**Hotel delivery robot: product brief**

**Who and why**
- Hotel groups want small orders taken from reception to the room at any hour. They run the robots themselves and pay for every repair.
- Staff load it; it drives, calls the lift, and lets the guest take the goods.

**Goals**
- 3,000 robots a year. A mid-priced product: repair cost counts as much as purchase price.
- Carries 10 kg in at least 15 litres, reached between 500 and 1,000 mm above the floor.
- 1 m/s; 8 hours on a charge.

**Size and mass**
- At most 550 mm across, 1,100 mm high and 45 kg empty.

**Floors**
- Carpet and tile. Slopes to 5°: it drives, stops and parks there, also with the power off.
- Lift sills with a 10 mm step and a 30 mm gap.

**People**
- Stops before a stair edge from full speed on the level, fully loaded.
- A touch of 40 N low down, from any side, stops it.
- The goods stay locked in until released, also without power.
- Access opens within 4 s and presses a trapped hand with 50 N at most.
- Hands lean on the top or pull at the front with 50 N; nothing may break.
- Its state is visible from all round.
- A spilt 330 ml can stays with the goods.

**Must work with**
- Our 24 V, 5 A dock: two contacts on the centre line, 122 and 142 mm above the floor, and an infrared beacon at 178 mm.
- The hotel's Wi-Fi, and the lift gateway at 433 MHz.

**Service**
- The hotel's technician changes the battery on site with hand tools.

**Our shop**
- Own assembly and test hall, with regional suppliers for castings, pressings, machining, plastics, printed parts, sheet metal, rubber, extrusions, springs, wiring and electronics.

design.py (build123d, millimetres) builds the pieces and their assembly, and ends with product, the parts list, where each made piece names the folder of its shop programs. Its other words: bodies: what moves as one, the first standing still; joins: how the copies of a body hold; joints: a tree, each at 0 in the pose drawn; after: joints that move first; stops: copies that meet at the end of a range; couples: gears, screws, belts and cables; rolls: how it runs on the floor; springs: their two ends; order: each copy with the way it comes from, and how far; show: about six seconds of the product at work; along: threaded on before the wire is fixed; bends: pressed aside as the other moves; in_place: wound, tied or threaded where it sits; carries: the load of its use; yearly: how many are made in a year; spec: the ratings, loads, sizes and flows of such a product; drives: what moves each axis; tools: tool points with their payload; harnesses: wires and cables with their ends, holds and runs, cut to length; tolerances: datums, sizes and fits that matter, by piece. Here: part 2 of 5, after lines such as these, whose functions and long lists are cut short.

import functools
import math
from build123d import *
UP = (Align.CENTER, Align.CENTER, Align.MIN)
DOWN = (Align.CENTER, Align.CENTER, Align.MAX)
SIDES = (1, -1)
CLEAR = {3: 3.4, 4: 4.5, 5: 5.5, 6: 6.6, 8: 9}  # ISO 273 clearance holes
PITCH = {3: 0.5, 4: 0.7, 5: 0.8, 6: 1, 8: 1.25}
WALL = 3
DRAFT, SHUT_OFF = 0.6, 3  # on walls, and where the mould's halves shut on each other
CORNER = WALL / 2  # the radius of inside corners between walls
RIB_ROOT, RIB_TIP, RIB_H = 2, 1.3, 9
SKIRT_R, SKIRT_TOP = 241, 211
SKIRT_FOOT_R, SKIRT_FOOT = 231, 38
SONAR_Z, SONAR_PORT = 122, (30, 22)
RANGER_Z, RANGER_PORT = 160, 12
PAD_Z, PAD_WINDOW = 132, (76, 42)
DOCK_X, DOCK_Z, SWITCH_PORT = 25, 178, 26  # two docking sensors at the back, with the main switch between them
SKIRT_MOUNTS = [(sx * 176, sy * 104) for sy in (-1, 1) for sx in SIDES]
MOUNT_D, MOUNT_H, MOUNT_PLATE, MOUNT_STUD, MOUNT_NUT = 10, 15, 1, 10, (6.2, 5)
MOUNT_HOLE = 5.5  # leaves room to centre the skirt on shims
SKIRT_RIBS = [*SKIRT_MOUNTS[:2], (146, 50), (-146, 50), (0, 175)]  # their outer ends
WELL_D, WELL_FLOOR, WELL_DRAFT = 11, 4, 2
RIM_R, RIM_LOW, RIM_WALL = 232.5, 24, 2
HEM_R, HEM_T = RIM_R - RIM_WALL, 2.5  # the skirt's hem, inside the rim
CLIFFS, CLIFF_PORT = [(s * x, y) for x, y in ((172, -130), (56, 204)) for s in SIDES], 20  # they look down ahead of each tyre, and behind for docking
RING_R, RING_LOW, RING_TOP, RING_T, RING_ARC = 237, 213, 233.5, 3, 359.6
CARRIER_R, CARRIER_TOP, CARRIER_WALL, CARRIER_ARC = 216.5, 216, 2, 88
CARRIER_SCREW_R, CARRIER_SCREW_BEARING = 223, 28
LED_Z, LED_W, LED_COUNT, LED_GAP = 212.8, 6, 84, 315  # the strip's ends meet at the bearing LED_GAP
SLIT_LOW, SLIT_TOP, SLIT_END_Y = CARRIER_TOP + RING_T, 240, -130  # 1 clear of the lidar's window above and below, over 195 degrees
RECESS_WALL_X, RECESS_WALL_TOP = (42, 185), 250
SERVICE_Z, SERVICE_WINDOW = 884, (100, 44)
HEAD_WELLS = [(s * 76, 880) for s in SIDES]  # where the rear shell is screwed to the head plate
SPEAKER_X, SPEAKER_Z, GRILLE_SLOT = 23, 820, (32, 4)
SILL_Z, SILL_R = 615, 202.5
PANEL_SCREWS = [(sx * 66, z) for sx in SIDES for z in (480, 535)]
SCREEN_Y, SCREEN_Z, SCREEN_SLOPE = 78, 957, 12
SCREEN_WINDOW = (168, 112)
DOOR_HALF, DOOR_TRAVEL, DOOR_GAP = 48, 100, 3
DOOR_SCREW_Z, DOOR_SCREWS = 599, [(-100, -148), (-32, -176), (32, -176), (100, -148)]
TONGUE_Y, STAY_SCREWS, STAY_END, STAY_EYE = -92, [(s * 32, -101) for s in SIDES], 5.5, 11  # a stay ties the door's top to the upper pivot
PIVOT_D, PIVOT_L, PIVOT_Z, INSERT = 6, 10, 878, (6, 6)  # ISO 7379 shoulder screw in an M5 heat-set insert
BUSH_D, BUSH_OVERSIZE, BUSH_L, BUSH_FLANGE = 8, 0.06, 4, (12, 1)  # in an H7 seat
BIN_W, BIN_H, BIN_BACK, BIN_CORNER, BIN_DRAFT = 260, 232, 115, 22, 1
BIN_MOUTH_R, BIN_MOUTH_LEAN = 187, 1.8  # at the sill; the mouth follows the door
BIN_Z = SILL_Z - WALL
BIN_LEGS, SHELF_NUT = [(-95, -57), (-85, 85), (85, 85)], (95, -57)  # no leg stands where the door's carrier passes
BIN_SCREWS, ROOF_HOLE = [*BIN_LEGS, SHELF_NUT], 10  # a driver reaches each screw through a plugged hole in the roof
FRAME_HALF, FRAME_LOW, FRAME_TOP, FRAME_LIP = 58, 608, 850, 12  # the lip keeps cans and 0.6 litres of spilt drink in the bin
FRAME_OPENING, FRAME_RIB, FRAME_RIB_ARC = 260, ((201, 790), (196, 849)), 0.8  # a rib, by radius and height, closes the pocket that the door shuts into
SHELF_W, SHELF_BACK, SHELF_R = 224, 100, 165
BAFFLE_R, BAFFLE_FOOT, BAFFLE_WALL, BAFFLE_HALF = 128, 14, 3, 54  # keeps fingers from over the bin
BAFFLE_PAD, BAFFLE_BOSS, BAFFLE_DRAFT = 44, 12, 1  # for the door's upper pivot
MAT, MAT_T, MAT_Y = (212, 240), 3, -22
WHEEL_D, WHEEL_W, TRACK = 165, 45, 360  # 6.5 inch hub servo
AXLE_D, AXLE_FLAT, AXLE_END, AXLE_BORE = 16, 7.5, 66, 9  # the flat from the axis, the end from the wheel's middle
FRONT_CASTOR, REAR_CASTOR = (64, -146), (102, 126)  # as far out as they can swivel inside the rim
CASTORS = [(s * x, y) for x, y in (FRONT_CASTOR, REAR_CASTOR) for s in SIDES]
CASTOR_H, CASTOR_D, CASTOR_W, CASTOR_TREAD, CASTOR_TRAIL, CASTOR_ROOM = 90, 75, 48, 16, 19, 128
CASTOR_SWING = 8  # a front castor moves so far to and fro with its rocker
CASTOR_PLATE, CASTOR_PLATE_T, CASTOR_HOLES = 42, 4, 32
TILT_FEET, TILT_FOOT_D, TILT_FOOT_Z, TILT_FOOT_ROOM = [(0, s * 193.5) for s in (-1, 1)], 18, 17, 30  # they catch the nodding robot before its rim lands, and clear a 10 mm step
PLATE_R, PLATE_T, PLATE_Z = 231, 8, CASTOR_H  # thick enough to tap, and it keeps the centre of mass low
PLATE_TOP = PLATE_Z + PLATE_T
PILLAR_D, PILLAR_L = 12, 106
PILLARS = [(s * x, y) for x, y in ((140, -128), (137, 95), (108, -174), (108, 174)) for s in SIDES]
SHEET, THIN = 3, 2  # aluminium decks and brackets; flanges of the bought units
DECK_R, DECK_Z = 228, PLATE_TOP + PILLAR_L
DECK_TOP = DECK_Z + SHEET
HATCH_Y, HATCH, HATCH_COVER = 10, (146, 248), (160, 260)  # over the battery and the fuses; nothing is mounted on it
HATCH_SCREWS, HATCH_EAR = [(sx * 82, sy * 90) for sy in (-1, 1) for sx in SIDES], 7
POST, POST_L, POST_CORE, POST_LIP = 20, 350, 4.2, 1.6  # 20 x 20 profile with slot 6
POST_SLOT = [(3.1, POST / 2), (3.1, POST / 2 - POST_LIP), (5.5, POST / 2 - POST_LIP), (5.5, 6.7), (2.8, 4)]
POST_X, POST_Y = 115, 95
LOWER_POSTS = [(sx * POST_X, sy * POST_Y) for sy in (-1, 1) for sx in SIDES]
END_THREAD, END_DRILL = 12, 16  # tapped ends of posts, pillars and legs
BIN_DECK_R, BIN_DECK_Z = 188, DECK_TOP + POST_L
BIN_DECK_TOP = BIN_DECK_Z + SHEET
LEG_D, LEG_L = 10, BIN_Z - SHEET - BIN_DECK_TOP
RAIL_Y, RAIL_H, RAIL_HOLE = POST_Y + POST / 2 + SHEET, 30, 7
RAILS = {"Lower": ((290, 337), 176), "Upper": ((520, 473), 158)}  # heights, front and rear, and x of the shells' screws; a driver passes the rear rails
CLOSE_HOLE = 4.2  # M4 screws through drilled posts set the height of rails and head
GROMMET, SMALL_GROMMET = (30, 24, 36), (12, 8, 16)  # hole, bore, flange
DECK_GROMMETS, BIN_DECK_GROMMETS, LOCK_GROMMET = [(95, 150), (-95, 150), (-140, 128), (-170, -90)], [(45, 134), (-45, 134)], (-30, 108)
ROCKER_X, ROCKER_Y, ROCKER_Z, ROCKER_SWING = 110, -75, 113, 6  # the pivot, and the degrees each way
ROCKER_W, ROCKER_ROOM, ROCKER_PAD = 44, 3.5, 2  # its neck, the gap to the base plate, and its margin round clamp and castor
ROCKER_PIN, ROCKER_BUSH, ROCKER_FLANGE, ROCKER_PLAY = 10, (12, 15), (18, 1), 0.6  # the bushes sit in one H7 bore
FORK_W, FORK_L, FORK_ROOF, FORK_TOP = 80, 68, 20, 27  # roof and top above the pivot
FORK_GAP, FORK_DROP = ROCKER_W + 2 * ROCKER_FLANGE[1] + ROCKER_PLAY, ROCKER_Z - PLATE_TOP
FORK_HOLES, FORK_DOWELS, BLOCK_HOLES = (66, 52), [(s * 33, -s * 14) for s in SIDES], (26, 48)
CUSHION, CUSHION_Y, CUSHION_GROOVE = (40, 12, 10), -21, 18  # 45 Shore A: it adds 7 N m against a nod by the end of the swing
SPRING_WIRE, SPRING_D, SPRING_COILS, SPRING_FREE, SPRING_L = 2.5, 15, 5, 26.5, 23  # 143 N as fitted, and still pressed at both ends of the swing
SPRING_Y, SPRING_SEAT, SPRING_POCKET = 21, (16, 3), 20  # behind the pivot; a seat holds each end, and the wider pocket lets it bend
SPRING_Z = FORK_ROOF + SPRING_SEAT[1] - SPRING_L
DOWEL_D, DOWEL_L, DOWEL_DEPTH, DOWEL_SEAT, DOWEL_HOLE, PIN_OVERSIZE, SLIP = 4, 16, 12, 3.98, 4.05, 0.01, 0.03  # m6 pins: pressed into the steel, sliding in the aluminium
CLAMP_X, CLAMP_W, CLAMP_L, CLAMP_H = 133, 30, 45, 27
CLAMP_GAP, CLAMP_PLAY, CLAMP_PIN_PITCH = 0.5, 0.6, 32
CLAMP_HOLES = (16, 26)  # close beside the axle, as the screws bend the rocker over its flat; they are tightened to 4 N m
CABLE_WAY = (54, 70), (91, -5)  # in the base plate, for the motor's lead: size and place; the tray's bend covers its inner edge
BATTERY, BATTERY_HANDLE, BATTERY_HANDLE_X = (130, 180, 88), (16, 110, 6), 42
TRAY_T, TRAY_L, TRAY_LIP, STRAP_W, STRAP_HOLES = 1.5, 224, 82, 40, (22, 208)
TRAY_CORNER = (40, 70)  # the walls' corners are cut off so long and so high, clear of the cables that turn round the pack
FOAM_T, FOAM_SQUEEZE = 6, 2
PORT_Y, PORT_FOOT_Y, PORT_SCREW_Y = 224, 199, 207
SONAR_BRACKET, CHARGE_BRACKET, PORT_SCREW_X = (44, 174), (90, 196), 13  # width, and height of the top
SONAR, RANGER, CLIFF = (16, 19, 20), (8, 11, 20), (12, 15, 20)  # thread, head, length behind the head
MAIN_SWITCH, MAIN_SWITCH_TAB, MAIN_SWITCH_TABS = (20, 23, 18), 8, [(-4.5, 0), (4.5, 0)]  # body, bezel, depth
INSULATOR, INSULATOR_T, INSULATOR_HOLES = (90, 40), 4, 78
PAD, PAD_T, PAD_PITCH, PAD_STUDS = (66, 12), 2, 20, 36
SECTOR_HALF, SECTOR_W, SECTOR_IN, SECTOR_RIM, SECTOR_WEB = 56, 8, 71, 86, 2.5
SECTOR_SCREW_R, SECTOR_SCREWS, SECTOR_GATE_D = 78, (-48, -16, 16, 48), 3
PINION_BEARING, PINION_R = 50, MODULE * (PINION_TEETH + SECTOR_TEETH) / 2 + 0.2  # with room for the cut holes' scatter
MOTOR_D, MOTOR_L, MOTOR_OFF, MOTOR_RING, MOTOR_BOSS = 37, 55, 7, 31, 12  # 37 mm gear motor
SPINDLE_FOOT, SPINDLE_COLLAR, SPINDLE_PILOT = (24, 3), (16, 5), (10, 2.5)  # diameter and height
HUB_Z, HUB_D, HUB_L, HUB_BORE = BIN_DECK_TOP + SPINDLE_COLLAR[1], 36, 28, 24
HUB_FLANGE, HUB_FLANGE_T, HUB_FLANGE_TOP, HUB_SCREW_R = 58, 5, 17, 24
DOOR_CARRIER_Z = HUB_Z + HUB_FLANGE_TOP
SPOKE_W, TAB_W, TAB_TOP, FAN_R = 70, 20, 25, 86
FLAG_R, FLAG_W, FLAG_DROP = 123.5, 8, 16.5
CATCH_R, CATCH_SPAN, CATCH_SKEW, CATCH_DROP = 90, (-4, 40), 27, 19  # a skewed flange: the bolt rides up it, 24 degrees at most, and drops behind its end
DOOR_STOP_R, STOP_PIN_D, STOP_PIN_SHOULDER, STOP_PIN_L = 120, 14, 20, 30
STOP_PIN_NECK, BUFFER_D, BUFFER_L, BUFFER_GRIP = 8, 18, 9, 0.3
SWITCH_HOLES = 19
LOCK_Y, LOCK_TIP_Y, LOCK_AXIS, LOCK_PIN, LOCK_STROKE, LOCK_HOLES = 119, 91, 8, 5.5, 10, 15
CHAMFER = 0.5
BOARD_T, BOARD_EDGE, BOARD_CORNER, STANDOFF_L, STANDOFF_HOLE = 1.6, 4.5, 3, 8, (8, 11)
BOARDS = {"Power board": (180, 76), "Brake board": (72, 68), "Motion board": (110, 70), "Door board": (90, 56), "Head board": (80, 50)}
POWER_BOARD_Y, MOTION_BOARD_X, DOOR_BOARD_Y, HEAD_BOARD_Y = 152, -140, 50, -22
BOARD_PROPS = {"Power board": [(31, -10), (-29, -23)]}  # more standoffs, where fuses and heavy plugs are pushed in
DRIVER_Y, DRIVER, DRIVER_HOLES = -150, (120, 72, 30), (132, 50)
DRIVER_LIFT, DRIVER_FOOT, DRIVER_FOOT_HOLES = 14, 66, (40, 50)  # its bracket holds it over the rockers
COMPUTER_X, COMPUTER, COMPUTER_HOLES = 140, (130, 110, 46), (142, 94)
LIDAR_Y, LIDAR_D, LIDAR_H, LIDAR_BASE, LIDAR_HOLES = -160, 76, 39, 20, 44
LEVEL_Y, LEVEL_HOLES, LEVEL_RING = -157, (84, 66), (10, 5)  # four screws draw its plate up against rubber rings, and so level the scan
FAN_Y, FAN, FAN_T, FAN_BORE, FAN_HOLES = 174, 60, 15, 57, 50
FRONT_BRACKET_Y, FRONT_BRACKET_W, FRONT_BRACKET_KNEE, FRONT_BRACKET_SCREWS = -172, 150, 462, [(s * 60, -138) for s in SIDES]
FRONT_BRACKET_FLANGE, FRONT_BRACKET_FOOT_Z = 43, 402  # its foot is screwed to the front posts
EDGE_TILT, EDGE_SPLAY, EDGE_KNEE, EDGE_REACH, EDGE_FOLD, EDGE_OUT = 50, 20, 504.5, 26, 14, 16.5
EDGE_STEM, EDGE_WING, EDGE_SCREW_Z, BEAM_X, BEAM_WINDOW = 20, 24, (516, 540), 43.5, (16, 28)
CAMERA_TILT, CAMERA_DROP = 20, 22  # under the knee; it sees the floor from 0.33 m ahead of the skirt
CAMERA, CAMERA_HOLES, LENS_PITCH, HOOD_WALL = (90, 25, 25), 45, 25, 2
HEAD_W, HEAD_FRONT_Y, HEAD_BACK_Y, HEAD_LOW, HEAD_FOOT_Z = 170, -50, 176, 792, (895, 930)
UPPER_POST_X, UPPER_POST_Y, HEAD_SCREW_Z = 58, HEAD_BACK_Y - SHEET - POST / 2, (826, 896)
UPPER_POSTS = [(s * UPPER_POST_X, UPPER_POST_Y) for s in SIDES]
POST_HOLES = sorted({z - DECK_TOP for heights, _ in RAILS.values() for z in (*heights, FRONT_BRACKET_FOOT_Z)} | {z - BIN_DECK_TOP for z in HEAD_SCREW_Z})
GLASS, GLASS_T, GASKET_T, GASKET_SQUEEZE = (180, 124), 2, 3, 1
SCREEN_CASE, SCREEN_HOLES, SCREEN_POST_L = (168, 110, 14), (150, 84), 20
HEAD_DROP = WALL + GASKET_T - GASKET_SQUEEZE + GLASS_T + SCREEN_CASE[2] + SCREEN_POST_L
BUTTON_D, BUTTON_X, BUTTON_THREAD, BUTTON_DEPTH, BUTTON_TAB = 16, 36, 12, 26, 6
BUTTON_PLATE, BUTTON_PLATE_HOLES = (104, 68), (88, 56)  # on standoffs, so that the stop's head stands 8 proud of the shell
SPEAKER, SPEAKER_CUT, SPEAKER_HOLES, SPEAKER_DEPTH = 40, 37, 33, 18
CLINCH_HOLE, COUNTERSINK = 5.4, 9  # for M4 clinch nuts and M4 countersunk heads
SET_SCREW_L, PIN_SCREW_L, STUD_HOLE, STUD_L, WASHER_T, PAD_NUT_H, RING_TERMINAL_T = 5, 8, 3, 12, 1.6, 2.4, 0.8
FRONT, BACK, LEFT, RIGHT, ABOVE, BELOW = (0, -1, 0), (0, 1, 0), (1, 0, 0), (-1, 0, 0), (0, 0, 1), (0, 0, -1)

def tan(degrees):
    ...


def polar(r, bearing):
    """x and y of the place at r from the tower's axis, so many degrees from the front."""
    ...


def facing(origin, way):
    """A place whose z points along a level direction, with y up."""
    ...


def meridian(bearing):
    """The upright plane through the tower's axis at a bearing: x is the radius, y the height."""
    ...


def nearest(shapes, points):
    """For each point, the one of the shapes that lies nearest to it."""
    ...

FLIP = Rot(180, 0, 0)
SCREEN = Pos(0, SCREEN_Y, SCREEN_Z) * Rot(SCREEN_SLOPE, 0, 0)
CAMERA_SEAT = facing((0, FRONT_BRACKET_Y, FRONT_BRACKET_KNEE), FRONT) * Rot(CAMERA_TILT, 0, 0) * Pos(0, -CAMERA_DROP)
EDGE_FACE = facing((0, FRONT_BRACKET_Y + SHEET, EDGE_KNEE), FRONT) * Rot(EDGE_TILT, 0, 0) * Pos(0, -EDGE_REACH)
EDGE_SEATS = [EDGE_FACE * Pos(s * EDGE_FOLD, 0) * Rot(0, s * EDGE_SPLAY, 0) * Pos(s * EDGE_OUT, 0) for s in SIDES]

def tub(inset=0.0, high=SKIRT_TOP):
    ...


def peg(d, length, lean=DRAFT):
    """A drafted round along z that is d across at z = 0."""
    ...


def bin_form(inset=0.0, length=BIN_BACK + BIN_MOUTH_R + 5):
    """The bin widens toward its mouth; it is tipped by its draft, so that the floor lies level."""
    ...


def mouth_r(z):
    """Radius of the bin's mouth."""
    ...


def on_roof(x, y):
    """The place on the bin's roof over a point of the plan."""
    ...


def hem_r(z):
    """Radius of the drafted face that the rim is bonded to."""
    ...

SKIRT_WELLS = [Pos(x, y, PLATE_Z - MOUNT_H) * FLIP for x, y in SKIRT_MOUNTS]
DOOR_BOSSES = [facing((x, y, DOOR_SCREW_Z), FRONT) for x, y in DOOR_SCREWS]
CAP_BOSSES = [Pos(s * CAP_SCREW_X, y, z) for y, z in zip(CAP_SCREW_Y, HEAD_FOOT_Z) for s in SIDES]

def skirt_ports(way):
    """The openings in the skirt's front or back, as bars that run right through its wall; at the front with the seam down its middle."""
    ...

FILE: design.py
def make_skirt():
    low, root, depth = RIM_LOW + RIM_WALL, SKIRT_FOOT + 2, PLATE_Z - MOUNT_H - SKIRT_FOOT
    with BuildPart() as skirt:
        add(tub())
        add(tub(WALL, SKIRT_TOP + 5), mode=Mode.SUBTRACT)
        for end in map(Vector, SKIRT_RIBS):  # they run toward the middle of the floor
            with BuildSketch(Plane(facing(end + Vector(0, 0, SKIRT_FOOT + WALL), -end))):
                Polygon((-RIB_ROOT / 2, 0), (RIB_ROOT / 2, 0), (RIB_TIP / 2, RIB_H), (-RIB_TIP / 2, RIB_H), align=None)
            extrude(amount=end.length - 15)
        add(Pos(0, 0, SKIRT_FOOT + WALL) * peg(34, RIB_H + 1, 45), mode=Mode.SUBTRACT)
        with Locations(SKIRT_WELLS):
            add(peg(WELL_D + 2 * WALL, depth - 1, WELL_DRAFT))
            Cylinder(MOUNT_HOLE / 2, 3 * WELL_FLOOR, mode=Mode.SUBTRACT)
            with Locations((0, 0, WELL_FLOOR)):
                add(peg(WELL_D, depth, WELL_DRAFT), mode=Mode.SUBTRACT)
        with BuildSketch(Plane.XZ):  # the hem
            Polygon((HEM_R - HEM_T, root), (HEM_R - HEM_T + (root - low) * tan(DRAFT), low), (hem_r(low), low), (hem_r(root), root), align=None)
        revolve(axis=Axis.Z)
        fillet(nearest(skirt.edges(), [(0, HEM_R - HEM_T, SKIRT_FOOT)]), CORNER)
        with BuildSketch(Plane.XY.offset(SKIRT_FOOT - 1)):  # openings for the wheels, which also let the cooling air in
            with Locations((0, FRONT_CASTOR[1])):
                RectangleRounded(2 * FRONT_CASTOR[0] + CASTOR_ROOM, CASTOR_ROOM + 2 * CASTOR_SWING, CASTOR_ROOM / 2)
            Circle(HEM_R - HEM_T - 0.5, mode=Mode.INTERSECT)
            with Locations(CASTORS[2:]):
                Circle(CASTOR_ROOM / 2)
            with GridLocations(TRACK, 0, 2, 1):
                RectangleRounded(WHEEL_W + 8, WHEEL_D + 1, 8)
            with Locations(CLIFFS):
                Circle(CLIFF_PORT / 2)
            with Locations(TILT_FEET[1:]):  # the front foot stands in the castors' opening
                Circle(TILT_FOOT_ROOM / 2)
        extrude(amount=WALL + 2, mode=Mode.SUBTRACT)
        add([skirt_ports(FRONT), skirt_ports(BACK)], mode=Mode.SUBTRACT)
    return skirt.part


def make_bottom_rim():
    """Bonded round the skirt's hem, where a foot meets the bumper."""
    lip = RIM_LOW + RIM_WALL
    with BuildPart() as rim:
        with BuildSketch(Plane.XZ) as section:
            Polygon((HEM_R - HEM_T, lip), (HEM_R - HEM_T, RIM_LOW), (RIM_R - 0.3, RIM_LOW), (RIM_R, SKIRT_FOOT), (HEM_R, SKIRT_FOOT), (hem_r(lip), lip), align=None)
            fillet(section.vertices().sort_by_distance((RIM_R, RIM_LOW, 0))[0], 1.5)
        revolve(axis=Axis.Z)
    return rim.part


def make_bin(drilled=True):
    with BuildPart() as liner:
        add(bin_form())
        add(bin_form(WALL), mode=Mode.SUBTRACT)
        add(Location((0, 0, FRAME_LOW), (0, 0, 90)) * peg(2 * mouth_r(FRAME_LOW), 2 * BIN_H, -BIN_MOUTH_LEAN), mode=Mode.INTERSECT)
        if drilled:
            with Locations([(x, y, BIN_Z) for x, y in BIN_SCREWS]):
                Cylinder(CLEAR[4] / 2, 4 * WALL, mode=Mode.SUBTRACT)
            with Locations([on_roof(x, y) for x, y in [(0, 0), *BIN_SCREWS]]):
                Cylinder(ROOF_HOLE / 2, 4 * WALL, mode=Mode.SUBTRACT)
    return liner.part


def make_bin_frame():
    """A sill lip and two jambs, cemented to the bin's mouth."""
    (rib_r, rib_z), (neck_r, neck_z), lean = *FRAME_RIB, WALL * tan(2 * DRAFT)
    inside = [(mouth_r(FRAME_TOP), FRAME_TOP), (mouth_r(FRAME_LOW), FRAME_LOW)]
    with BuildPart() as frame:
        with BuildSketch(meridian(-FRAME_HALF)):
            Polygon(*inside, *[(mouth_r(z) + WALL, z) for z in (FRAME_LOW + lean, FRAME_TOP - lean)], align=None)
        revolve(axis=Axis.Z, revolution_arc=2 * FRAME_HALF)
        with BuildSketch(meridian(-FRAME_HALF)):
            Polygon(*inside, (rib_r, FRAME_LOW + 1), (rib_r, rib_z), (neck_r, rib_z + 5), (neck_r, neck_z), align=None)
        revolve(axis=Axis.Z, revolution_arc=FRAME_RIB_ARC)
        fillet(nearest(frame.edges(), [(*polar(mouth_r(rib_z) + WALL, FRAME_RIB_ARC - FRAME_HALF), rib_z)]), CORNER)
        with BuildSketch(Plane.XZ.offset(BIN_BACK)):
            with Locations((0, SILL_Z + FRAME_LIP)):
                RectangleRounded(FRAME_OPENING, 2 * BIN_H, BIN_CORNER - WALL, align=(Align.CENTER, Align.MIN))
        extrude(amount=100, taper=-DRAFT, mode=Mode.SUBTRACT)
    return frame.part


def make_bin_mat():
    with BuildPart() as mat:
        with BuildSketch():
            with Locations((0, MAT_Y)):
                RectangleRounded(*MAT, 10)
            with Locations(BIN_SCREWS):
                Circle(5, mode=Mode.SUBTRACT)
        extrude(amount=MAT_T)
    return mat.part


def make_bin_baffle():
    """A curved wall on the bin's roof, with a spine back to the boss of the door's upper pivot."""
    roof = Plane(on_roof(0, 0))
    depth = PIVOT_Z - roof.origin.Z + WALL
    middle, lean = BAFFLE_R - BAFFLE_WALL / 2, depth * tan(BAFFLE_DRAFT)
    arc = CenterArc((0, 0), middle, -90 - BAFFLE_HALF, 2 * BAFFLE_HALF)
    with BuildPart() as baffle:
        with BuildSketch(Plane.XY.offset(PIVOT_Z + 1)):
            SlotArc(arc, BAFFLE_WALL - 2 * lean)
        extrude(amount=-depth, taper=-BAFFLE_DRAFT)
        with BuildSketch(Plane.XY.offset(PIVOT_Z - 2)):  # spine and gussets
            Rectangle(BAFFLE_WALL - 2 * lean, middle, align=(Align.CENTER, Align.MAX))
            Rectangle(BAFFLE_PAD - 6, BAFFLE_WALL - 2 * lean)
        extrude(amount=-depth, taper=-BAFFLE_DRAFT)
        add(Pos(0, 0, PIVOT_Z) * FLIP * peg(BAFFLE_BOSS, depth, BAFFLE_DRAFT))
        split(bisect_by=roof)
        spine = [(s * BAFFLE_WALL / 2, y) for s in SIDES for y in (BAFFLE_WALL - BAFFLE_R, -BAFFLE_BOSS / 2)]
        fillet(nearest(baffle.edges(), [(x, y, PIVOT_Z - depth / 2) for x, y in spine + grid(0, 0, BAFFLE_BOSS, BAFFLE_WALL)]), CORNER)
        with BuildSketch(roof):  # the foot
            SlotArc(arc, BAFFLE_FOOT)
            Rectangle(BAFFLE_FOOT, middle, align=(Align.CENTER, Align.MAX))
            Circle(BAFFLE_PAD / 2)
        extrude(amount=BAFFLE_WALL, dir=ABOVE)
        fillet(baffle.faces().filter_by(lambda face: face.inner_wires())[0].inner_wires().edges(), CORNER)
        add(Pos(roof.origin + Vector(ABOVE)) * FLIP * peg(ROOF_HOLE - 0.2, WALL, -2))  # a spigot centres it in the roof
        with Locations((0, 0, PIVOT_Z)):
            Hole(INSERT[0] / 2, INSERT[1])
        add(Pos(0, 0, PIVOT_Z - INSERT[1]) * FLIP * peg(INSERT[0] - 0.5, depth, BAFFLE_DRAFT), mode=Mode.SUBTRACT)
    return baffle.part


def make_screen_gasket():
    with BuildPart() as gasket:
        with BuildSketch():
            RectangleRounded(*GLASS, 3)
            RectangleRounded(SCREEN_WINDOW[0] + 2, SCREEN_WINDOW[1] + 2, 2, mode=Mode.SUBTRACT)
        extrude(amount=GASKET_T)
    return gasket.part


# Light ring


def carrier_r(z):
    """Radius of the drafted face that the LED strip sticks to."""
    return CARRIER_R - (z - DECK_TOP) * tan(1)


def make_light_carrier():
    """A trough below the lidar's view: the LED strip sticks to its inner wall, and the diffuser to its outer one."""
    floor, edge, lean = DECK_TOP + CARRIER_WALL, RING_R - RING_T - 0.1, (CARRIER_TOP - DECK_TOP) * tan(1)
    with BuildPart() as carrier:
        with BuildSketch(meridian(-CARRIER_ARC / 2)) as section:
            corners = [(edge - CARRIER_WALL, floor), (carrier_r(floor), floor)]
            Polygon((CARRIER_R - CARRIER_WALL + lean, DECK_TOP), (edge - lean, DECK_TOP), (edge, CARRIER_TOP), (edge - CARRIER_WALL + lean, CARRIER_TOP), *corners,
                    (carrier_r(CARRIER_TOP), CARRIER_TOP), (CARRIER_R - CARRIER_WALL, CARRIER_TOP), align=None)
            fillet(nearest(section.vertices(), corners), CARRIER_WALL / 2)
        revolve(axis=Axis.Z, revolution_arc=CARRIER_ARC)
        with Locations([(*polar(CARRIER_SCREW_R, s * CARRIER_SCREW_BEARING), floor) for s in SIDES]):
            Hole(CLEAR[3] / 2)
    return carrier.part


SLIT_HALF = round(math.degrees(math.acos(-SLIT_END_Y / RING_R)))


def make_light_diffuser():
    with BuildPart() as diffuser:
        with BuildSketch(meridian(-RING_ARC / 2)):  # the strip's ends meet at the back
            with Locations((RING_R, 0)):
                Rectangle(RING_T, RING_TOP - RING_LOW, align=(Align.MAX, Align.MIN))
        revolve(axis=Axis.Z, revolution_arc=RING_ARC)
        with BuildSketch(meridian(-SLIT_HALF)):
            with Locations((RING_R, SLIT_LOW - RING_LOW)):
                Rectangle(4 * RING_T, SLIT_TOP - SLIT_LOW, align=(Align.CENTER, Align.MIN))
        revolve(axis=Axis.Z, revolution_arc=2 * SLIT_HALF, mode=Mode.SUBTRACT)
    return diffuser.part


def make_light_recess():
    """The opal floor and back walls of the lidar's recess. They carry the ring's light across the front, and keep fingers out."""
    (inner, outer), bend = RECESS_WALL_X, SLIT_END_Y - 2 * RING_T
    with BuildPart() as recess:
        with BuildSketch(Plane.XY.offset(CARRIER_TOP)):
            Circle(RING_R - RING_T - 0.2)
            with Locations((0, bend)):
                Rectangle(2 * outer, RING_R, align=(Align.CENTER, Align.MAX), mode=Mode.INTERSECT)
            SlotCenterPoint((0, 0), (0, LIDAR_Y), 2 * inner, mode=Mode.SUBTRACT)
            holes(7, LEVEL_SCREWS[:2])  # for a driver
        extrude(amount=RING_T)
        for s in SIDES:
            extrude(bent([(bend - 1, CARRIER_TOP), (SLIT_END_Y, CARRIER_TOP), (SLIT_END_Y, RECESS_WALL_TOP)], RING_T, Plane.YZ.offset(s * (inner + outer) / 2)), amount=(outer - inner) / 2, both=True)
    return recess.part


def make_led_strip():
    low, high, gap = LED_Z - LED_W / 2, LED_Z + LED_W / 2, 1
    with BuildPart() as strip:
        with BuildSketch(meridian(LED_GAP - gap / 2)):
            Polygon((carrier_r(low), low), (carrier_r(low) + 0.5, low), (carrier_r(high) + 0.5, high), (carrier_r(high), high), align=None)
        revolve(axis=Axis.Z, revolution_arc=360 - gap)
        with Locations((0, 0, LED_Z)), PolarLocations(carrier_r(LED_Z) + 1.1, LED_COUNT, LED_GAP - 90 - gap + 180 / LED_COUNT):
            Box(1.8, 3.5, 3.5)
    return strip.part


# Sheet metal


def grid(x, y, across, along):
    return [(x + sx * across / 2, y + sy * along / 2) for sy in (-1, 1) for sx in SIDES]


def board_holes(name, y=0, x=0):
    return grid(x, y, BOARDS[name][0] - 2 * BOARD_EDGE, BOARDS[name][1] - 2 * BOARD_EDGE) + [(x + u, y + v) for u, v in BOARD_PROPS.get(name, [])]


def holes(d, points):
    """Cuts round holes in the sketch that is being drawn."""
    with Locations(points):
        Circle(d / 2, mode=Mode.SUBTRACT)


def bent(points, t, plane=Plane.YZ):
    """The section of a bent sheet. The points are the corners of one face, the metal lies to their left, and the inside radius is t."""
    near = [Vector(p) for p in points]
    normals = [(b - a).normalized().rotate(Axis.Z, 90) for a, b in zip(near, near[1:])]
    far = [p + (m + n) * t / (1 + m.dot(n)) for p, m, n in zip(near, normals[:1] + normals, normals + normals[-1:])]
    with BuildSketch(plane) as section:
        Polygon(*near, *far[::-1], align=None)
        for p, q, m, n in zip(near[1:], far[1:], normals, normals[1:]):
            inside, outside = (q, p) if m.cross(n).Z > 0 else (p, q)
            fillet(section.vertices().sort_by_distance(inside)[0], t)
            fillet(section.vertices().sort_by_distance(outside)[0], 2 * t)
    return section.sketch


CASTOR_SCREWS = [p for x, y in CASTORS for p in grid(x, y, CASTOR_HOLES, CASTOR_HOLES)]
CLAMP_DOWELS, BLOCK_DOWELS = ([(0, s * pitch / 2) for s in SIDES] for pitch in (CLAMP_PIN_PITCH, BLOCK_HOLES[1]))
ROCKER_DOWELS = [(CLAMP_X, y) for _, y in CLAMP_DOWELS] + [(ROCKER_X, ROCKER_Y + y) for _, y in BLOCK_DOWELS]
FORK_SCREWS, FORK_PINS = ([(s * ROCKER_X + x, ROCKER_Y + y) for s in SIDES for x, y in points] for points in (grid(0, 0, *FORK_HOLES), FORK_DOWELS))
LEVEL_SCREWS = grid(0, LEVEL_Y, *LEVEL_HOLES)
COMPUTER_SCREWS, FAN_SCREWS = grid(COMPUTER_X, 0, *COMPUTER_HOLES[::-1]), grid(0, FAN_Y, FAN_HOLES, FAN_HOLES)
PORT_SCREWS = grid(0, 0, 2 * PORT_SCREW_X, 2 * PORT_SCREW_Y)
CARRIER_SCREWS = [polar(CARRIER_SCREW_R, 90 * k + s * CARRIER_SCREW_BEARING) for k in range(4) for s in SIDES]
DOOR_MOTOR = Pos(*polar(PINION_R, PINION_BEARING), BIN_DECK_Z) * Rot(0, 0, PINION_BEARING + 180)
MOTOR_HOLES = [(MOTOR_RING / 2 * math.cos(math.radians(a)), MOTOR_RING / 2 * math.sin(math.radians(a)) - MOTOR_OFF) for a in (30, 150, 270)]
MOTOR_SCREWS = [tuple((DOOR_MOTOR * Pos(*p)).position)[:2] for p in MOTOR_HOLES]
SWITCH_SCREWS = [polar(FLAG_R + s * SWITCH_HOLES / 2, bearing) for bearing in (0, DOOR_TRAVEL) for s in SIDES]
STOP_BEARING = math.degrees(math.asin((SPOKE_W + BUFFER_D) / 2 / DOOR_STOP_R))
DOOR_STOPS = [polar(DOOR_STOP_R, bearing) for bearing in (-STOP_BEARING, DOOR_TRAVEL + STOP_BEARING)]
LOCK_SCREWS = [(0, LOCK_Y + s * LOCK_HOLES / 2) for s in SIDES]
HEAD_DESK = SCREEN * Pos(0, 0, -HEAD_DROP)
HEAD_BACK = facing((0, HEAD_BACK_Y, 0), BACK)
HEAD_SCREWS = [(s * UPPER_POST_X, z) for z in HEAD_SCREW_Z for s in SIDES]
BUTTON_POINTS, BUTTON_PLATE_SCREWS = [(x, SERVICE_Z) for x in (BUTTON_X, -BUTTON_X, 0)], grid(0, SERVICE_Z, *BUTTON_PLATE_HOLES)
SPEAKER_SCREWS = [p for s in SIDES for p in grid(s * SPEAKER_X, SPEAKER_Z, SPEAKER_HOLES, SPEAKER_HOLES)]


def rocker_plan(grow=0.0):
    """The left rocker: a pad for the axle, the neck under the pivot, and a pad for the castor."""
    (x, y), pad, end = FRONT_CASTOR, CASTOR_PLATE / 2 + ROCKER_PAD, CLAMP_L / 2 + ROCKER_PAD
    (heel, toe), (inner, outer) = [(middle - width / 2, middle + width / 2) for middle, width in ((CLAMP_X, CLAMP_W), (ROCKER_X, ROCKER_W))]
    front, back = ROCKER_Y - FORK_L / 2 - ROCKER_PAD, ROCKER_Y + FORK_L / 2 + 3 * ROCKER_PAD
    with BuildSketch() as plan:
        Polygon((toe, end), (heel, end), (heel, back + heel - inner), (inner, back), (inner, front), (inner - front + y + pad, y + pad), (x - pad, y + pad), (x - pad, y - pad),
                (x + pad, y - pad), (x + pad, front - outer + x + pad), (outer, front), (outer, outer - toe - end), (toe, -end), align=None)
        fillet(plan.vertices(), 5)
        if grow:
            offset(amount=grow)
    return plan.sketch


def make_rocker():
    """Built as the left one; the right one is the same piece turned over."""
    with BuildPart() as rocker:
        with BuildSketch():
            add(rocker_plan())
            holes(5, grid(*FRONT_CASTOR, CASTOR_HOLES, CASTOR_HOLES))
            holes(5, grid(CLAMP_X, 0, *CLAMP_HOLES))
            holes(CLEAR[5], grid(ROCKER_X, ROCKER_Y, *BLOCK_HOLES))
            holes(DOWEL_SEAT, ROCKER_DOWELS)
        extrude(amount=PLATE_T)
    return rocker.part

def make_base_plate():
    with BuildSketch() as opening:  # for the left rocker, its wheel and the motor's lead
        add(rocker_plan(ROCKER_ROOM))
        with Locations((TRACK / 2, 0)):
            RectangleRounded(WHEEL_W + 2 * ROCKER_ROOM + 1, WHEEL_D + 11, 10)
            Rectangle(TRACK / 2 - CABLE_WAY[1][0], CABLE_WAY[0][1] + 2 * CABLE_WAY[1][1], align=(Align.MAX, Align.CENTER))
        with Locations(CABLE_WAY[1]):
            RectangleRounded(*CABLE_WAY[0], 6)
        fillet([v for v in opening.vertices() if sum(v in line.vertices() for line in opening.edges().filter_by(GeomType.LINE)) == 2], 3)
    with BuildPart() as plate:
        with BuildSketch():
            Circle(PLATE_R)
            add([opening.sketch, opening.sketch.mirror(Plane.YZ)], mode=Mode.SUBTRACT)
            holes(CLIFF[0] + 0.4, CLIFFS)
            holes(CLEAR[5], PILLARS + FORK_SCREWS + TILT_FEET)
            holes(DOWEL_SEAT, FORK_PINS)
            holes(5, CASTOR_SCREWS[8:])
            holes(4, SKIRT_MOUNTS + PORT_SCREWS + grid(0, 0, *STRAP_HOLES) + grid(0, DRIVER_Y, *DRIVER_FOOT_HOLES))
            holes(3, board_holes("Power board", POWER_BOARD_Y))
        extrude(amount=PLATE_T)
    return plate.part


def make_driver_bracket():
    end, foot, wing = DRIVER_HOLES[0] / 2 + 8, DRIVER_FOOT / 2, DRIVER_LIFT - TRAY_T
    with BuildPart() as bracket:
        extrude(bent([(-end, wing), (-foot, wing), (-foot, 0), (foot, 0), (foot, wing), (end, wing)], TRAY_T, Plane.XZ), amount=DRIVER[1] / 2, both=True)
        ends = bracket.edges().filter_by(Axis.Z).group_by(Axis.X)
        fillet(ends[0] + ends[-1], 4)
        with GridLocations(*DRIVER_FOOT_HOLES, 2, 2):
            Hole(CLEAR[4] / 2)
        with GridLocations(*DRIVER_HOLES, 2, 2):
            Hole(CLINCH_HOLE / 2)
    return bracket.part


def make_lidar_plate():
    with BuildPart() as plate:
        with BuildSketch():
            with Locations((0, LEVEL_Y)):
                RectangleRounded(LEVEL_HOLES[0] + 14, LEVEL_HOLES[1] + 14, 7)
            holes(CLEAR[3], grid(0, LIDAR_Y, LIDAR_HOLES, LIDAR_HOLES))
            holes(3, LEVEL_SCREWS)
        extrude(amount=SHEET)
    return plate.part


def make_base_deck():
    with BuildPart() as deck:
        with BuildSketch():
            Circle(DECK_R)
            with Locations((0, HATCH_Y)):
                RectangleRounded(*HATCH, 8, mode=Mode.SUBTRACT)
            holes(GROMMET[0], DECK_GROMMETS)
            holes(FAN_BORE, [(0, FAN_Y)])
            holes(CLEAR[5], PILLARS + LOWER_POSTS)
            with Locations((0, LIDAR_Y)):  # for the lidar and its plug
                Circle(LIDAR_D / 2 + 1.5, mode=Mode.SUBTRACT)
                RectangleRounded(LIDAR_D / 2 + 18, 24, 3, align=(Align.MIN, Align.CENTER), mode=Mode.SUBTRACT)
            holes(CLEAR[3], LEVEL_SCREWS)
            holes(CLINCH_HOLE, COMPUTER_SCREWS + HATCH_SCREWS + FAN_SCREWS)
            holes(3, CARRIER_SCREWS + [(MOTION_BOARD_X + y, x) for x, y in board_holes("Motion board")])
        extrude(amount=SHEET)
    return deck.part


def make_hatch_cover():
    with BuildPart() as cover:
        with BuildSketch() as plan:
            with Locations((0, HATCH_Y)):
                RectangleRounded(*HATCH_COVER, 8)
            with Locations(HATCH_SCREWS):
                Circle(HATCH_EAR)
            fillet([v for v in plan.vertices() if min(math.dist((v.X, v.Y), p) for p in HATCH_SCREWS) < HATCH_EAR + 1 and abs(v.X) < HATCH_COVER[0] / 2 + 0.1], 3)
            holes(CLEAR[4], HATCH_SCREWS)
        extrude(amount=SHEET)
    return cover.part


def make_bin_shelf():
    with BuildPart() as shelf:
        with BuildSketch() as plan:
            Circle(SHELF_R)
            with Locations((0, SHELF_BACK)):
                Rectangle(SHELF_W, 2 * SHELF_R, align=(Align.CENTER, Align.MAX), mode=Mode.INTERSECT)
            fillet(plan.vertices(), 10)
            holes(CLEAR[4], BIN_LEGS)
            holes(CLINCH_HOLE, [SHELF_NUT])
        extrude(amount=SHEET)
        with Locations((0, 0, SHEET)):
            CounterSinkHole(CLEAR[4] / 2, COUNTERSINK / 2, counter_sink_angle=90)
    return shelf.part


def make_bin_deck():
    with BuildPart() as deck:
        with BuildSketch():
            Circle(BIN_DECK_R)
            with PolarLocations(FLAG_R, 2, -90, 2 * DOOR_TRAVEL):  # for the end switches' sockets
                RectangleRounded(8, 12, 1, mode=Mode.SUBTRACT)
            holes(GROMMET[0], BIN_DECK_GROMMETS)
            holes(SMALL_GROMMET[0], [LOCK_GROMMET])
            holes(SPINDLE_PILOT[0] + 0.2, [(0, 0)])
            holes(MOTOR_BOSS + 0.3, [polar(PINION_R, PINION_BEARING)])
            holes(CLEAR[5], LOWER_POSTS + UPPER_POSTS + DOOR_STOPS)
            holes(CLEAR[4], BIN_LEGS)
            holes(CLEAR[3], MOTOR_SCREWS + LOCK_SCREWS)
            holes(CLINCH_HOLE, FRONT_BRACKET_SCREWS)
            holes(3, SWITCH_SCREWS + board_holes("Door board", DOOR_BOARD_Y))
        extrude(amount=SHEET)
    return deck.part


def rail(screw_x):
    with BuildPart() as bar:
        with BuildSketch():
            RectangleRounded(2 * screw_x + 16, RAIL_H, 4)
            holes(CLOSE_HOLE, [(s * POST_X, 0) for s in SIDES])
            holes(CLEAR[4], [(s * screw_x, RAIL_HOLE) for s in SIDES])
            holes(CLINCH_HOLE, [(s * screw_x, -RAIL_HOLE) for s in SIDES])
        extrude(amount=SHEET)
    return bar.part


def make_lower_rail():
    return rail(RAILS["Lower"][1])


def make_upper_rail():
    return rail(RAILS["Upper"][1])


def make_battery_tray():
    half = BATTERY[0] / 2 + 2 * TRAY_T
    with BuildPart() as tray:
        extrude(bent([(-half, TRAY_LIP), (-half, 0), (half, 0), (half, TRAY_LIP)], TRAY_T, Plane.XZ), amount=TRAY_L / 2, both=True)
        for top in tray.faces().group_by(Axis.Z)[-1]:
            chamfer(top.edges().filter_by(Axis.X), *TRAY_CORNER, reference=top)
        fillet(tray.edges().filter_by(Axis.X).group_by(Axis.Z)[-1], 6)
        with GridLocations(*STRAP_HOLES, 2, 2):
            Hole(CLEAR[4] / 2)
    return tray.part


def make_battery_strap():
    end, side, top = TRAY_L / 2, BATTERY[1] / 2 + 0.5, BATTERY[2] + FOAM_T - FOAM_SQUEEZE
    with BuildPart() as strap:
        extrude(bent([(-end, 0), (-side, 0), (-side, top), (side, top), (side, 0), (end, 0)], TRAY_T), amount=STRAP_W / 2, both=True)
        with GridLocations(*STRAP_HOLES, 2, 2):
            Hole(CLEAR[4] / 2)
    return strap.part


def make_battery_pad():
    with BuildPart() as pad:
        with BuildSketch():
            RectangleRounded(STRAP_W - 4, BATTERY[1] - 20, 3)
        extrude(amount=FOAM_T)
    return pad.part


def port_bracket(width, top):
    """An angle that stands on the base plate behind the skirt's ports; built at the rear."""
    with BuildPart() as angle:
        extrude(bent([(PORT_FOOT_Y, PLATE_TOP), (PORT_Y, PLATE_TOP), (PORT_Y, top)], SHEET), amount=width / 2, both=True)
        fillet(angle.edges().filter_by(Axis.Y).group_by(Axis.Z)[-1], 6)
        with Locations([(s * PORT_SCREW_X, PORT_SCREW_Y, PLATE_TOP) for s in SIDES]):
            Hole(CLEAR[4] / 2)
    return angle.part


def make_sonar_bracket():
    with BuildPart() as bracket:
        add(port_bracket(*SONAR_BRACKET))
        for z, d in ((SONAR_Z, SONAR[0]), (RANGER_Z, RANGER[0])):
            with Locations(facing((0, PORT_Y, z), BACK)):
                Hole(d / 2 + 0.2)
    return bracket.part


def make_charge_bracket():
    with BuildPart() as bracket:
        add(port_bracket(*CHARGE_BRACKET))
        with Locations([facing((s * DOCK_X, PORT_Y, DOCK_Z), BACK) for s in SIDES]):
            Hole(RANGER[0] / 2 + 0.2)
        with Locations(facing((0, PORT_Y, DOCK_Z), BACK)):
            Hole(MAIN_SWITCH[0] / 2 + 0.1)
        with BuildSketch(Plane(facing((0, PORT_Y, PAD_Z), BACK))):
            RectangleRounded(PAD_STUDS + 22, PAD_PITCH + 14, 4)  # keeps the live studs clear of the frame
            with GridLocations(INSULATOR_HOLES, 0, 2, 1):
                Circle(3 / 2)
        extrude(amount=-SHEET, mode=Mode.SUBTRACT)
    return bracket.part


def make_pad_insulator():
    with BuildPart() as block:
        with BuildSketch():
            RectangleRounded(*INSULATOR, 4)
            holes(CLEAR[3], grid(0, 0, PAD_STUDS, PAD_PITCH) + [(s * INSULATOR_HOLES / 2, 0) for s in SIDES])
        extrude(amount=INSULATOR_T)
    return block.part


def make_charging_pad():
    with BuildPart() as pad:
        with BuildSketch():
            SlotOverall(*PAD)
            holes(STUD_HOLE, [(s * PAD_STUDS / 2, 0) for s in SIDES])
        extrude(amount=PAD_T)
    return pad.part


def make_front_bracket():
    """Held at the top by the bin deck; its leg takes a push on the panel straight back to the front posts."""
    _, toe_y, toe_z = (CAMERA_SEAT * Pos(0, -CAMERA_DROP)).position
    lip, web, foot = FRONT_BRACKET_Y + FRONT_BRACKET_FLANGE, FRONT_BRACKET_W / 2, POST_X + POST / 2
    half = [(web, FRONT_BRACKET_Y - 1), (web, lip + 1), (foot, -RAIL_Y - 2 * SHEET), (foot, 0)]
    with BuildPart() as bracket:
        extrude(bent([(lip, BIN_DECK_Z), (FRONT_BRACKET_Y, BIN_DECK_Z), (FRONT_BRACKET_Y, FRONT_BRACKET_KNEE), (toe_y, toe_z), (-RAIL_Y, toe_z), (-RAIL_Y, FRONT_BRACKET_FOOT_Z - 9)], SHEET),
                amount=foot + 1, both=True)
        with BuildSketch():
            Polygon(*half, *[(-x, y) for x, y in half[::-1]], align=None)
        extrude(amount=BIN_DECK_TOP, mode=Mode.INTERSECT)
        fillet(bracket.edges().filter_by(Axis.Y).group_by(Axis.Z)[0], 5)
        with BuildSketch(Plane(facing((0, FRONT_BRACKET_Y, 0), FRONT))):
            with Locations(PANEL_SCREWS):
                Circle(CLEAR[4] / 2)
            with Locations([(0, z) for z in EDGE_SCREW_Z]):
                Circle(3 / 2)
        extrude(amount=-SHEET, mode=Mode.SUBTRACT)
        for tilt, side in ((0, Align.MIN), (CAMERA_TILT, Align.MAX)):  # the edge sensors look through the knee
            with Locations(facing((0, FRONT_BRACKET_Y, FRONT_BRACKET_KNEE), FRONT) * Rot(tilt, 0, 0)), GridLocations(2 * BEAM_X, 0, 2, 1):
                Box(BEAM_WINDOW[0], BEAM_WINDOW[1] / 2, 4 * SHEET, align=(Align.CENTER, side, Align.CENTER), mode=Mode.SUBTRACT)
        with BuildSketch(Plane(CAMERA_SEAT)):
            RectangleRounded(20, 12, 3)  # for the camera's plug
            with GridLocations(CAMERA_HOLES, 0, 2, 1):
                Circle(CLEAR[3] / 2)
        extrude(amount=-SHEET, mode=Mode.SUBTRACT)
        with BuildSketch(Plane.XY.offset(BIN_DECK_Z)):  # slots, for the bends' scatter
            with Locations(FRONT_BRACKET_SCREWS):
                SlotCenterToCenter(3, CLEAR[4], rotation=90)
            with Locations((0, lip)):  # clears the end switch and its screw
                RectangleRounded(16, 16, 3)
        extrude(amount=-SHEET, mode=Mode.SUBTRACT)
        with Locations([(x, y, toe_z + SHEET) for x, y in FRONT_BRACKET_SCREWS]):  # for a driver
            Hole(ROOF_HOLE / 2, SHEET)
        with Locations([facing((s * POST_X, -RAIL_Y, FRONT_BRACKET_FOOT_Z), FRONT) for s in SIDES]):
            Hole(CLEAR[5] / 2, SHEET)
    return bracket.part


def make_edge_bracket():
    """A T on the back of the front bracket: its stem is bent to look down, and its arms to look outward."""
    back, arm = FRONT_BRACKET_Y + SHEET, Vector(EDGE_OUT + EDGE_WING / 2, 0).rotate(Axis.Z, -EDGE_SPLAY)
    _, y, z = EDGE_FACE.position
    with BuildPart() as bracket:
        extrude(bent([(back, EDGE_SCREW_Z[1] + 6), (back, EDGE_KNEE), (y, z)], SHEET), amount=EDGE_STEM / 2, both=True)
        extrude(bent([(EDGE_FOLD + arm.X, arm.Y), (EDGE_FOLD, 0), (-EDGE_FOLD, 0), (-EDGE_FOLD - arm.X, arm.Y)], SHEET, Plane(EDGE_FACE * Plane.XZ.location)), amount=EDGE_WING / 2, both=True)
        tips = [bracket.edges().filter_by(Axis(seat)).group_by(Axis.X)[end] for seat, end in zip(EDGE_SEATS, (-1, 0))]
        fillet(tips[0] + tips[1] + bracket.edges().filter_by(Axis.Y).group_by(Axis.Z)[-1], 4)
        with Locations(EDGE_SEATS):
            Hole(CLIFF[0] / 2 + 0.2, SHEET)
        with Locations([facing((0, back, z), FRONT) for z in EDGE_SCREW_Z]):
            Hole(CLEAR[3] / 2, SHEET)
    return bracket.part


def make_head_plate():
    desk = HEAD_DESK.position
    knees = [(desk.Y + (z - desk.Z) / tan(SCREEN_SLOPE), z) for z in HEAD_FOOT_Z]
    with BuildPart() as plate:
        extrude(bent([(HEAD_BACK_Y, HEAD_LOW), (HEAD_BACK_Y, HEAD_FOOT_Z[1]), knees[1], knees[0], (HEAD_FRONT_Y, HEAD_FOOT_Z[0])], SHEET), amount=HEAD_W / 2, both=True)
        fillet(plate.edges().filter_by(Axis.Y).group_by(Axis.Z)[0] + plate.edges().filter_by(Axis.Z).group_by(Axis.Y)[0], 5)
        with Locations(CAP_BOSSES):
            Hole(CLEAR[4] / 2, SHEET)
        with BuildSketch(Plane(HEAD_DESK)):
            with Locations(grid(0, 0, *SCREEN_HOLES)):
                Circle(CLEAR[3] / 2)
            with Locations(board_holes("Head board", HEAD_BOARD_Y)):
                Circle(3 / 2)
            with Locations((0, 29)):
                RectangleRounded(132, 38, 6)  # for the screen computer's plugs
        extrude(amount=-SHEET, mode=Mode.SUBTRACT)
        with BuildSketch(Plane(HEAD_BACK)):
            with Locations(HEAD_SCREWS):
                Circle(CLOSE_HOLE / 2)
            with Locations(HEAD_WELLS):
                Circle(CLINCH_HOLE / 2)
            with Locations(BUTTON_POINTS):
                Circle(BUTTON_D / 2 + 1)
            with Locations([(s * SPEAKER_X, SPEAKER_Z) for s in SIDES]):
                Circle(SPEAKER_CUT / 2)
            with Locations(SPEAKER_SCREWS + BUTTON_PLATE_SCREWS):
                Circle(3 / 2)
        extrude(amount=-SHEET, mode=Mode.SUBTRACT)
    return plate.part


def make_button_plate():
    with BuildPart() as plate:
        with BuildSketch():
            RectangleRounded(*BUTTON_PLATE, 6)
            holes(BUTTON_D + 0.2, [(x, 0) for x, _ in BUTTON_POINTS])
            holes(CLEAR[3], grid(0, 0, *BUTTON_PLATE_HOLES))
        extrude(amount=SHEET)
    return plate.part


def make_door_stay():
    with BuildPart() as stay:
        with BuildSketch():
            Polygon((0, 0), *STAY_SCREWS[::-1], align=None)
            offset(amount=STAY_END)
            Circle(STAY_EYE)
            holes(BUSH_D, [(0, 0)])
            holes(3, STAY_SCREWS)
        extrude(amount=SHEET)
    return stay.part


def make_door_carrier():
    (outer_x, outer_y), (inner_x, inner_y), bend = DOOR_SCREWS[3], DOOR_SCREWS[2], 2 * SHEET
    half = [(inner_x + TAB_W / 2, inner_y + bend), (70, -164), (outer_x - TAB_W / 2 - 4, outer_y + bend), (outer_x + TAB_W / 2, outer_y + bend), (outer_x + TAB_W / 2, -118),
            (SPOKE_W / 2, -135), (SPOKE_W / 2, -40)]
    flag = -FLAG_R - SHEET / 2
    skewed, (toe, heel) = Plane.XY.rotated((0, 0, -CATCH_SKEW)), CATCH_SPAN
    with BuildPart() as carrier:
        with BuildSketch():
            with BuildLine():
                fan = CenterArc((0, 0), FAN_R, -90 - SECTOR_HALF, 2 * SECTOR_HALF)
                Polyline(fan @ 1, (0, 0), fan @ 0)
            make_face()
            Polygon(*half, *[(-x, y) for x, y in half[::-1]], align=None)
            Circle(HUB_FLANGE / 2 + 3)
            Polygon((-toe, 0), (-toe, CATCH_R - bend), (-heel, CATCH_R - bend), (-heel, CATCH_R - 20), (-heel / 2, 0), rotation=-CATCH_SKEW, align=None)
            with Locations((0, flag - SHEET - 2)):  # the flag is bent down out of this window
                Rectangle(FLAG_W + 8, 30, align=(Align.CENTER, Align.MIN), mode=Mode.SUBTRACT)
            holes(HUB_D + 0.2, [(0, 0)])
            holes(CLEAR[4], [polar(HUB_SCREW_R, 45 + 90 * k) for k in range(4)])
            holes(CLEAR[3], [polar(SECTOR_SCREW_R, bearing) for bearing in SECTOR_SCREWS])
            holes(2 * SECTOR_GATE_D, [polar(SECTOR_SCREW_R, 0)])  # room for what is left of the sector's gate
        extrude(amount=SHEET)
        for x, y in DOOR_SCREWS:
            extrude(bent([(y, TAB_TOP), (y, 0), (y + bend + 1, 0)], SHEET, Plane.YZ.offset(x)), amount=TAB_W / 2, both=True)
        extrude(bent([(flag - bend, 0), (flag, 0), (flag, -FLAG_DROP)], SHEET), amount=FLAG_W / 2, both=True)
        extrude(bent([(CATCH_R - bend - 1, 0), (CATCH_R - SHEET, 0), (CATCH_R - SHEET, -CATCH_DROP)], SHEET, Plane(skewed.x_dir * -heel, skewed.y_dir, skewed.x_dir)),
                amount=heel - toe, dir=skewed.x_dir)
        with Locations([Pos(0, 0, -DOOR_CARRIER_Z) * boss for boss in DOOR_BOSSES]):
            Hole(CLEAR[4] / 2, SHEET)
    return carrier.part


# Sawn and turned pieces


def post_outline():
    side = [(POST / 2, POST / 2 - 1), (POST / 2 - 1, POST / 2), *POST_SLOT, *[(-x, y) for x, y in POST_SLOT[::-1]]]
    return side + [(-y, x) for x, y in side] + [(-x, -y) for x, y in side] + [(y, -x) for x, y in side]


def make_post():
    with BuildPart() as post:
        with BuildSketch():
            Polygon(*post_outline(), align=None)
            Circle(POST_CORE / 2, mode=Mode.SUBTRACT)
        extrude(amount=POST_L)
        with Locations(Pos(0, 0, POST_L), FLIP):
            Hole(5 / 2, END_THREAD)
        with Locations([facing((0, 0, z), BACK) for z in POST_HOLES]):
            Hole(CLOSE_HOLE / 2)
    return post.part


def tapped(m, thread=END_THREAD, drill=END_DRILL):
    """The room of a blind tapped hole that runs down from z = 0."""
    core = (m - PITCH[m]) / 2
    with BuildPart() as room:
        with BuildSketch(Plane.XZ):
            Polygon((0, 0), (0, -drill - 0.6 * core), (core, -drill), (core, -thread), (m / 2, -thread), (m / 2, 0), align=None)
        revolve(axis=Axis.Z)
    return room.part


def spacer(d, length, m):
    with BuildPart() as bar:
        Cylinder(d / 2, length, align=UP)
        chamfer(bar.edges().filter_by(GeomType.CIRCLE), CHAMFER)
        with Locations(Pos(0, 0, length), FLIP):
            add(tapped(m), mode=Mode.SUBTRACT)
    return bar.part


def make_deck_pillar():
    return spacer(PILLAR_D, PILLAR_L, 5)


def make_tilt_foot():
    """Built on the face that lies against the base plate."""
    with BuildPart() as foot:
        Cylinder(TILT_FOOT_D / 2, PLATE_Z - TILT_FOOT_Z, align=UP)
        chamfer(foot.edges().filter_by(GeomType.CIRCLE), CHAMFER)
        add(FLIP * tapped(5), mode=Mode.SUBTRACT)
    return foot.part


def make_bin_leg():
    return spacer(LEG_D, LEG_L, 4)


def dowel_hole():
    """The room of a blind reamed hole that runs down from z = 0."""
    r = DOWEL_HOLE / 2
    with BuildPart() as room:
        with BuildSketch(Plane.XZ):
            Polygon((0, 0), (0, -DOWEL_DEPTH - 0.6 * r), (r, -DOWEL_DEPTH), (r, 0), align=None)
        revolve(axis=Axis.Z)
    return room.part


def spring_seat():
    """The room of a flat-bottomed seat that runs down from z = 0."""
    r, depth = SPRING_SEAT[0] / 2, SPRING_SEAT[1]
    with BuildPart() as room:
        with BuildSketch(Plane.XZ):
            Polygon((0, 0), (0, -depth), (r, -depth), (r, -CHAMFER), (r + CHAMFER, 0), align=None)
        revolve(axis=Axis.Z)
    return room.part


def block_outline():
    """Its top falls away to both ends, and meets the fork's roof at the ends of the swing."""
    end, front, back = FORK_L / 2, CUSHION_Y - CUSHION_GROOVE / 2, CUSHION_Y + CUSHION_GROOVE / 2
    top = lambda y: (y, FORK_ROOF / math.cos(math.radians(ROCKER_SWING)) - abs(y) * tan(ROCKER_SWING))
    return [(-end, -FORK_DROP), (end, -FORK_DROP), top(end), top(-back), top(back), (back, FORK_ROOF - CUSHION[2]), (front, FORK_ROOF - CUSHION[2]), top(front), top(-end)]


def make_rocker_block():
    """Built about the pivot."""
    with BuildPart() as block:
        with BuildSketch(Plane.YZ):
            Polygon(*block_outline(), align=None)
        extrude(amount=ROCKER_W / 2, both=True)
        with Locations(facing((ROCKER_W / 2, 0, 0), LEFT)):
            CounterSinkHole(ROCKER_BUSH[0] / 2, ROCKER_BUSH[0] / 2 + CHAMFER, counter_sink_angle=90)
        for points, room in ((grid(0, 0, *BLOCK_HOLES), tapped(5)), (BLOCK_DOWELS, dowel_hole())):
            with Locations([Pos(x, y, -FORK_DROP) * FLIP for x, y in points]):
                add(room, mode=Mode.SUBTRACT)
        with Locations((0, SPRING_Y, SPRING_Z + SPRING_SEAT[1])):
            Cylinder(SPRING_POCKET / 2, SPRING_L, align=UP, mode=Mode.SUBTRACT)
            add(spring_seat(), mode=Mode.SUBTRACT)
    return block.part


def fork_outline():
    half = [(FORK_GAP / 2, FORK_ROOF), (FORK_GAP / 2, -FORK_DROP), (FORK_W / 2, -FORK_DROP), (FORK_W / 2, FORK_TOP - 1), (FORK_W / 2 - 1, FORK_TOP)]
    return half + [(-x, z) for x, z in half[::-1]]


def make_rocker_fork():
    """Built about the pivot. Both legs are reamed in one pass; the brake board stands on its roof."""
    with BuildPart() as fork:
        with BuildSketch(Plane.XZ):
            Polygon(*fork_outline(), align=None)
        extrude(amount=FORK_L / 2, both=True)
        with Locations(facing((FORK_W / 2, 0, 0), LEFT)):
            CounterSinkHole((ROCKER_PIN + SLIP) / 2, ROCKER_PIN / 2 + CHAMFER, counter_sink_angle=90)
        for points, room in ((grid(0, 0, *FORK_HOLES), tapped(5)), (FORK_DOWELS, dowel_hole())):
            with Locations([Pos(x, y, -FORK_DROP) * FLIP for x, y in points]):
                add(room, mode=Mode.SUBTRACT)
        with Locations((FORK_HOLES[0] / 2, 0, 0)):  # for the pin's set screw
            Cylinder(4 / 2, FORK_DROP, align=DOWN, mode=Mode.SUBTRACT)
        with Locations([(x, y, FORK_TOP) for x, y in board_holes("Brake board")]):
            add(tapped(3, *STANDOFF_HOLE), mode=Mode.SUBTRACT)
        with Locations(Pos(0, SPRING_Y, FORK_ROOF) * FLIP):
            add(spring_seat(), mode=Mode.SUBTRACT)
    return fork.part


def make_rocker_spring():
    return tube(SPRING_D - 2 * SPRING_WIRE, SPRING_D, SPRING_L)


def make_rocker_cushion():
    with BuildPart() as cushion:
        with BuildSketch():
            RectangleRounded(*CUSHION[:2], 3)
        extrude(amount=CUSHION[2])
    return cushion.part


def clamp_outline():
    """A right-angled V, which centres the axle and so sets the wheel's toe."""
    top, side, vee = AXLE_FLAT - CLAMP_GAP, (AXLE_D + CLAMP_PLAY) / 2, AXLE_D / math.sqrt(2)
    half = [(vee - side, -side), (side, side - vee), (side, top), (CLAMP_L / 2, top), (CLAMP_L / 2, top - CLAMP_H + 1.5), (CLAMP_L / 2 - 1.5, top - CLAMP_H)]
    return half[::-1] + [(-y, z) for y, z in half]
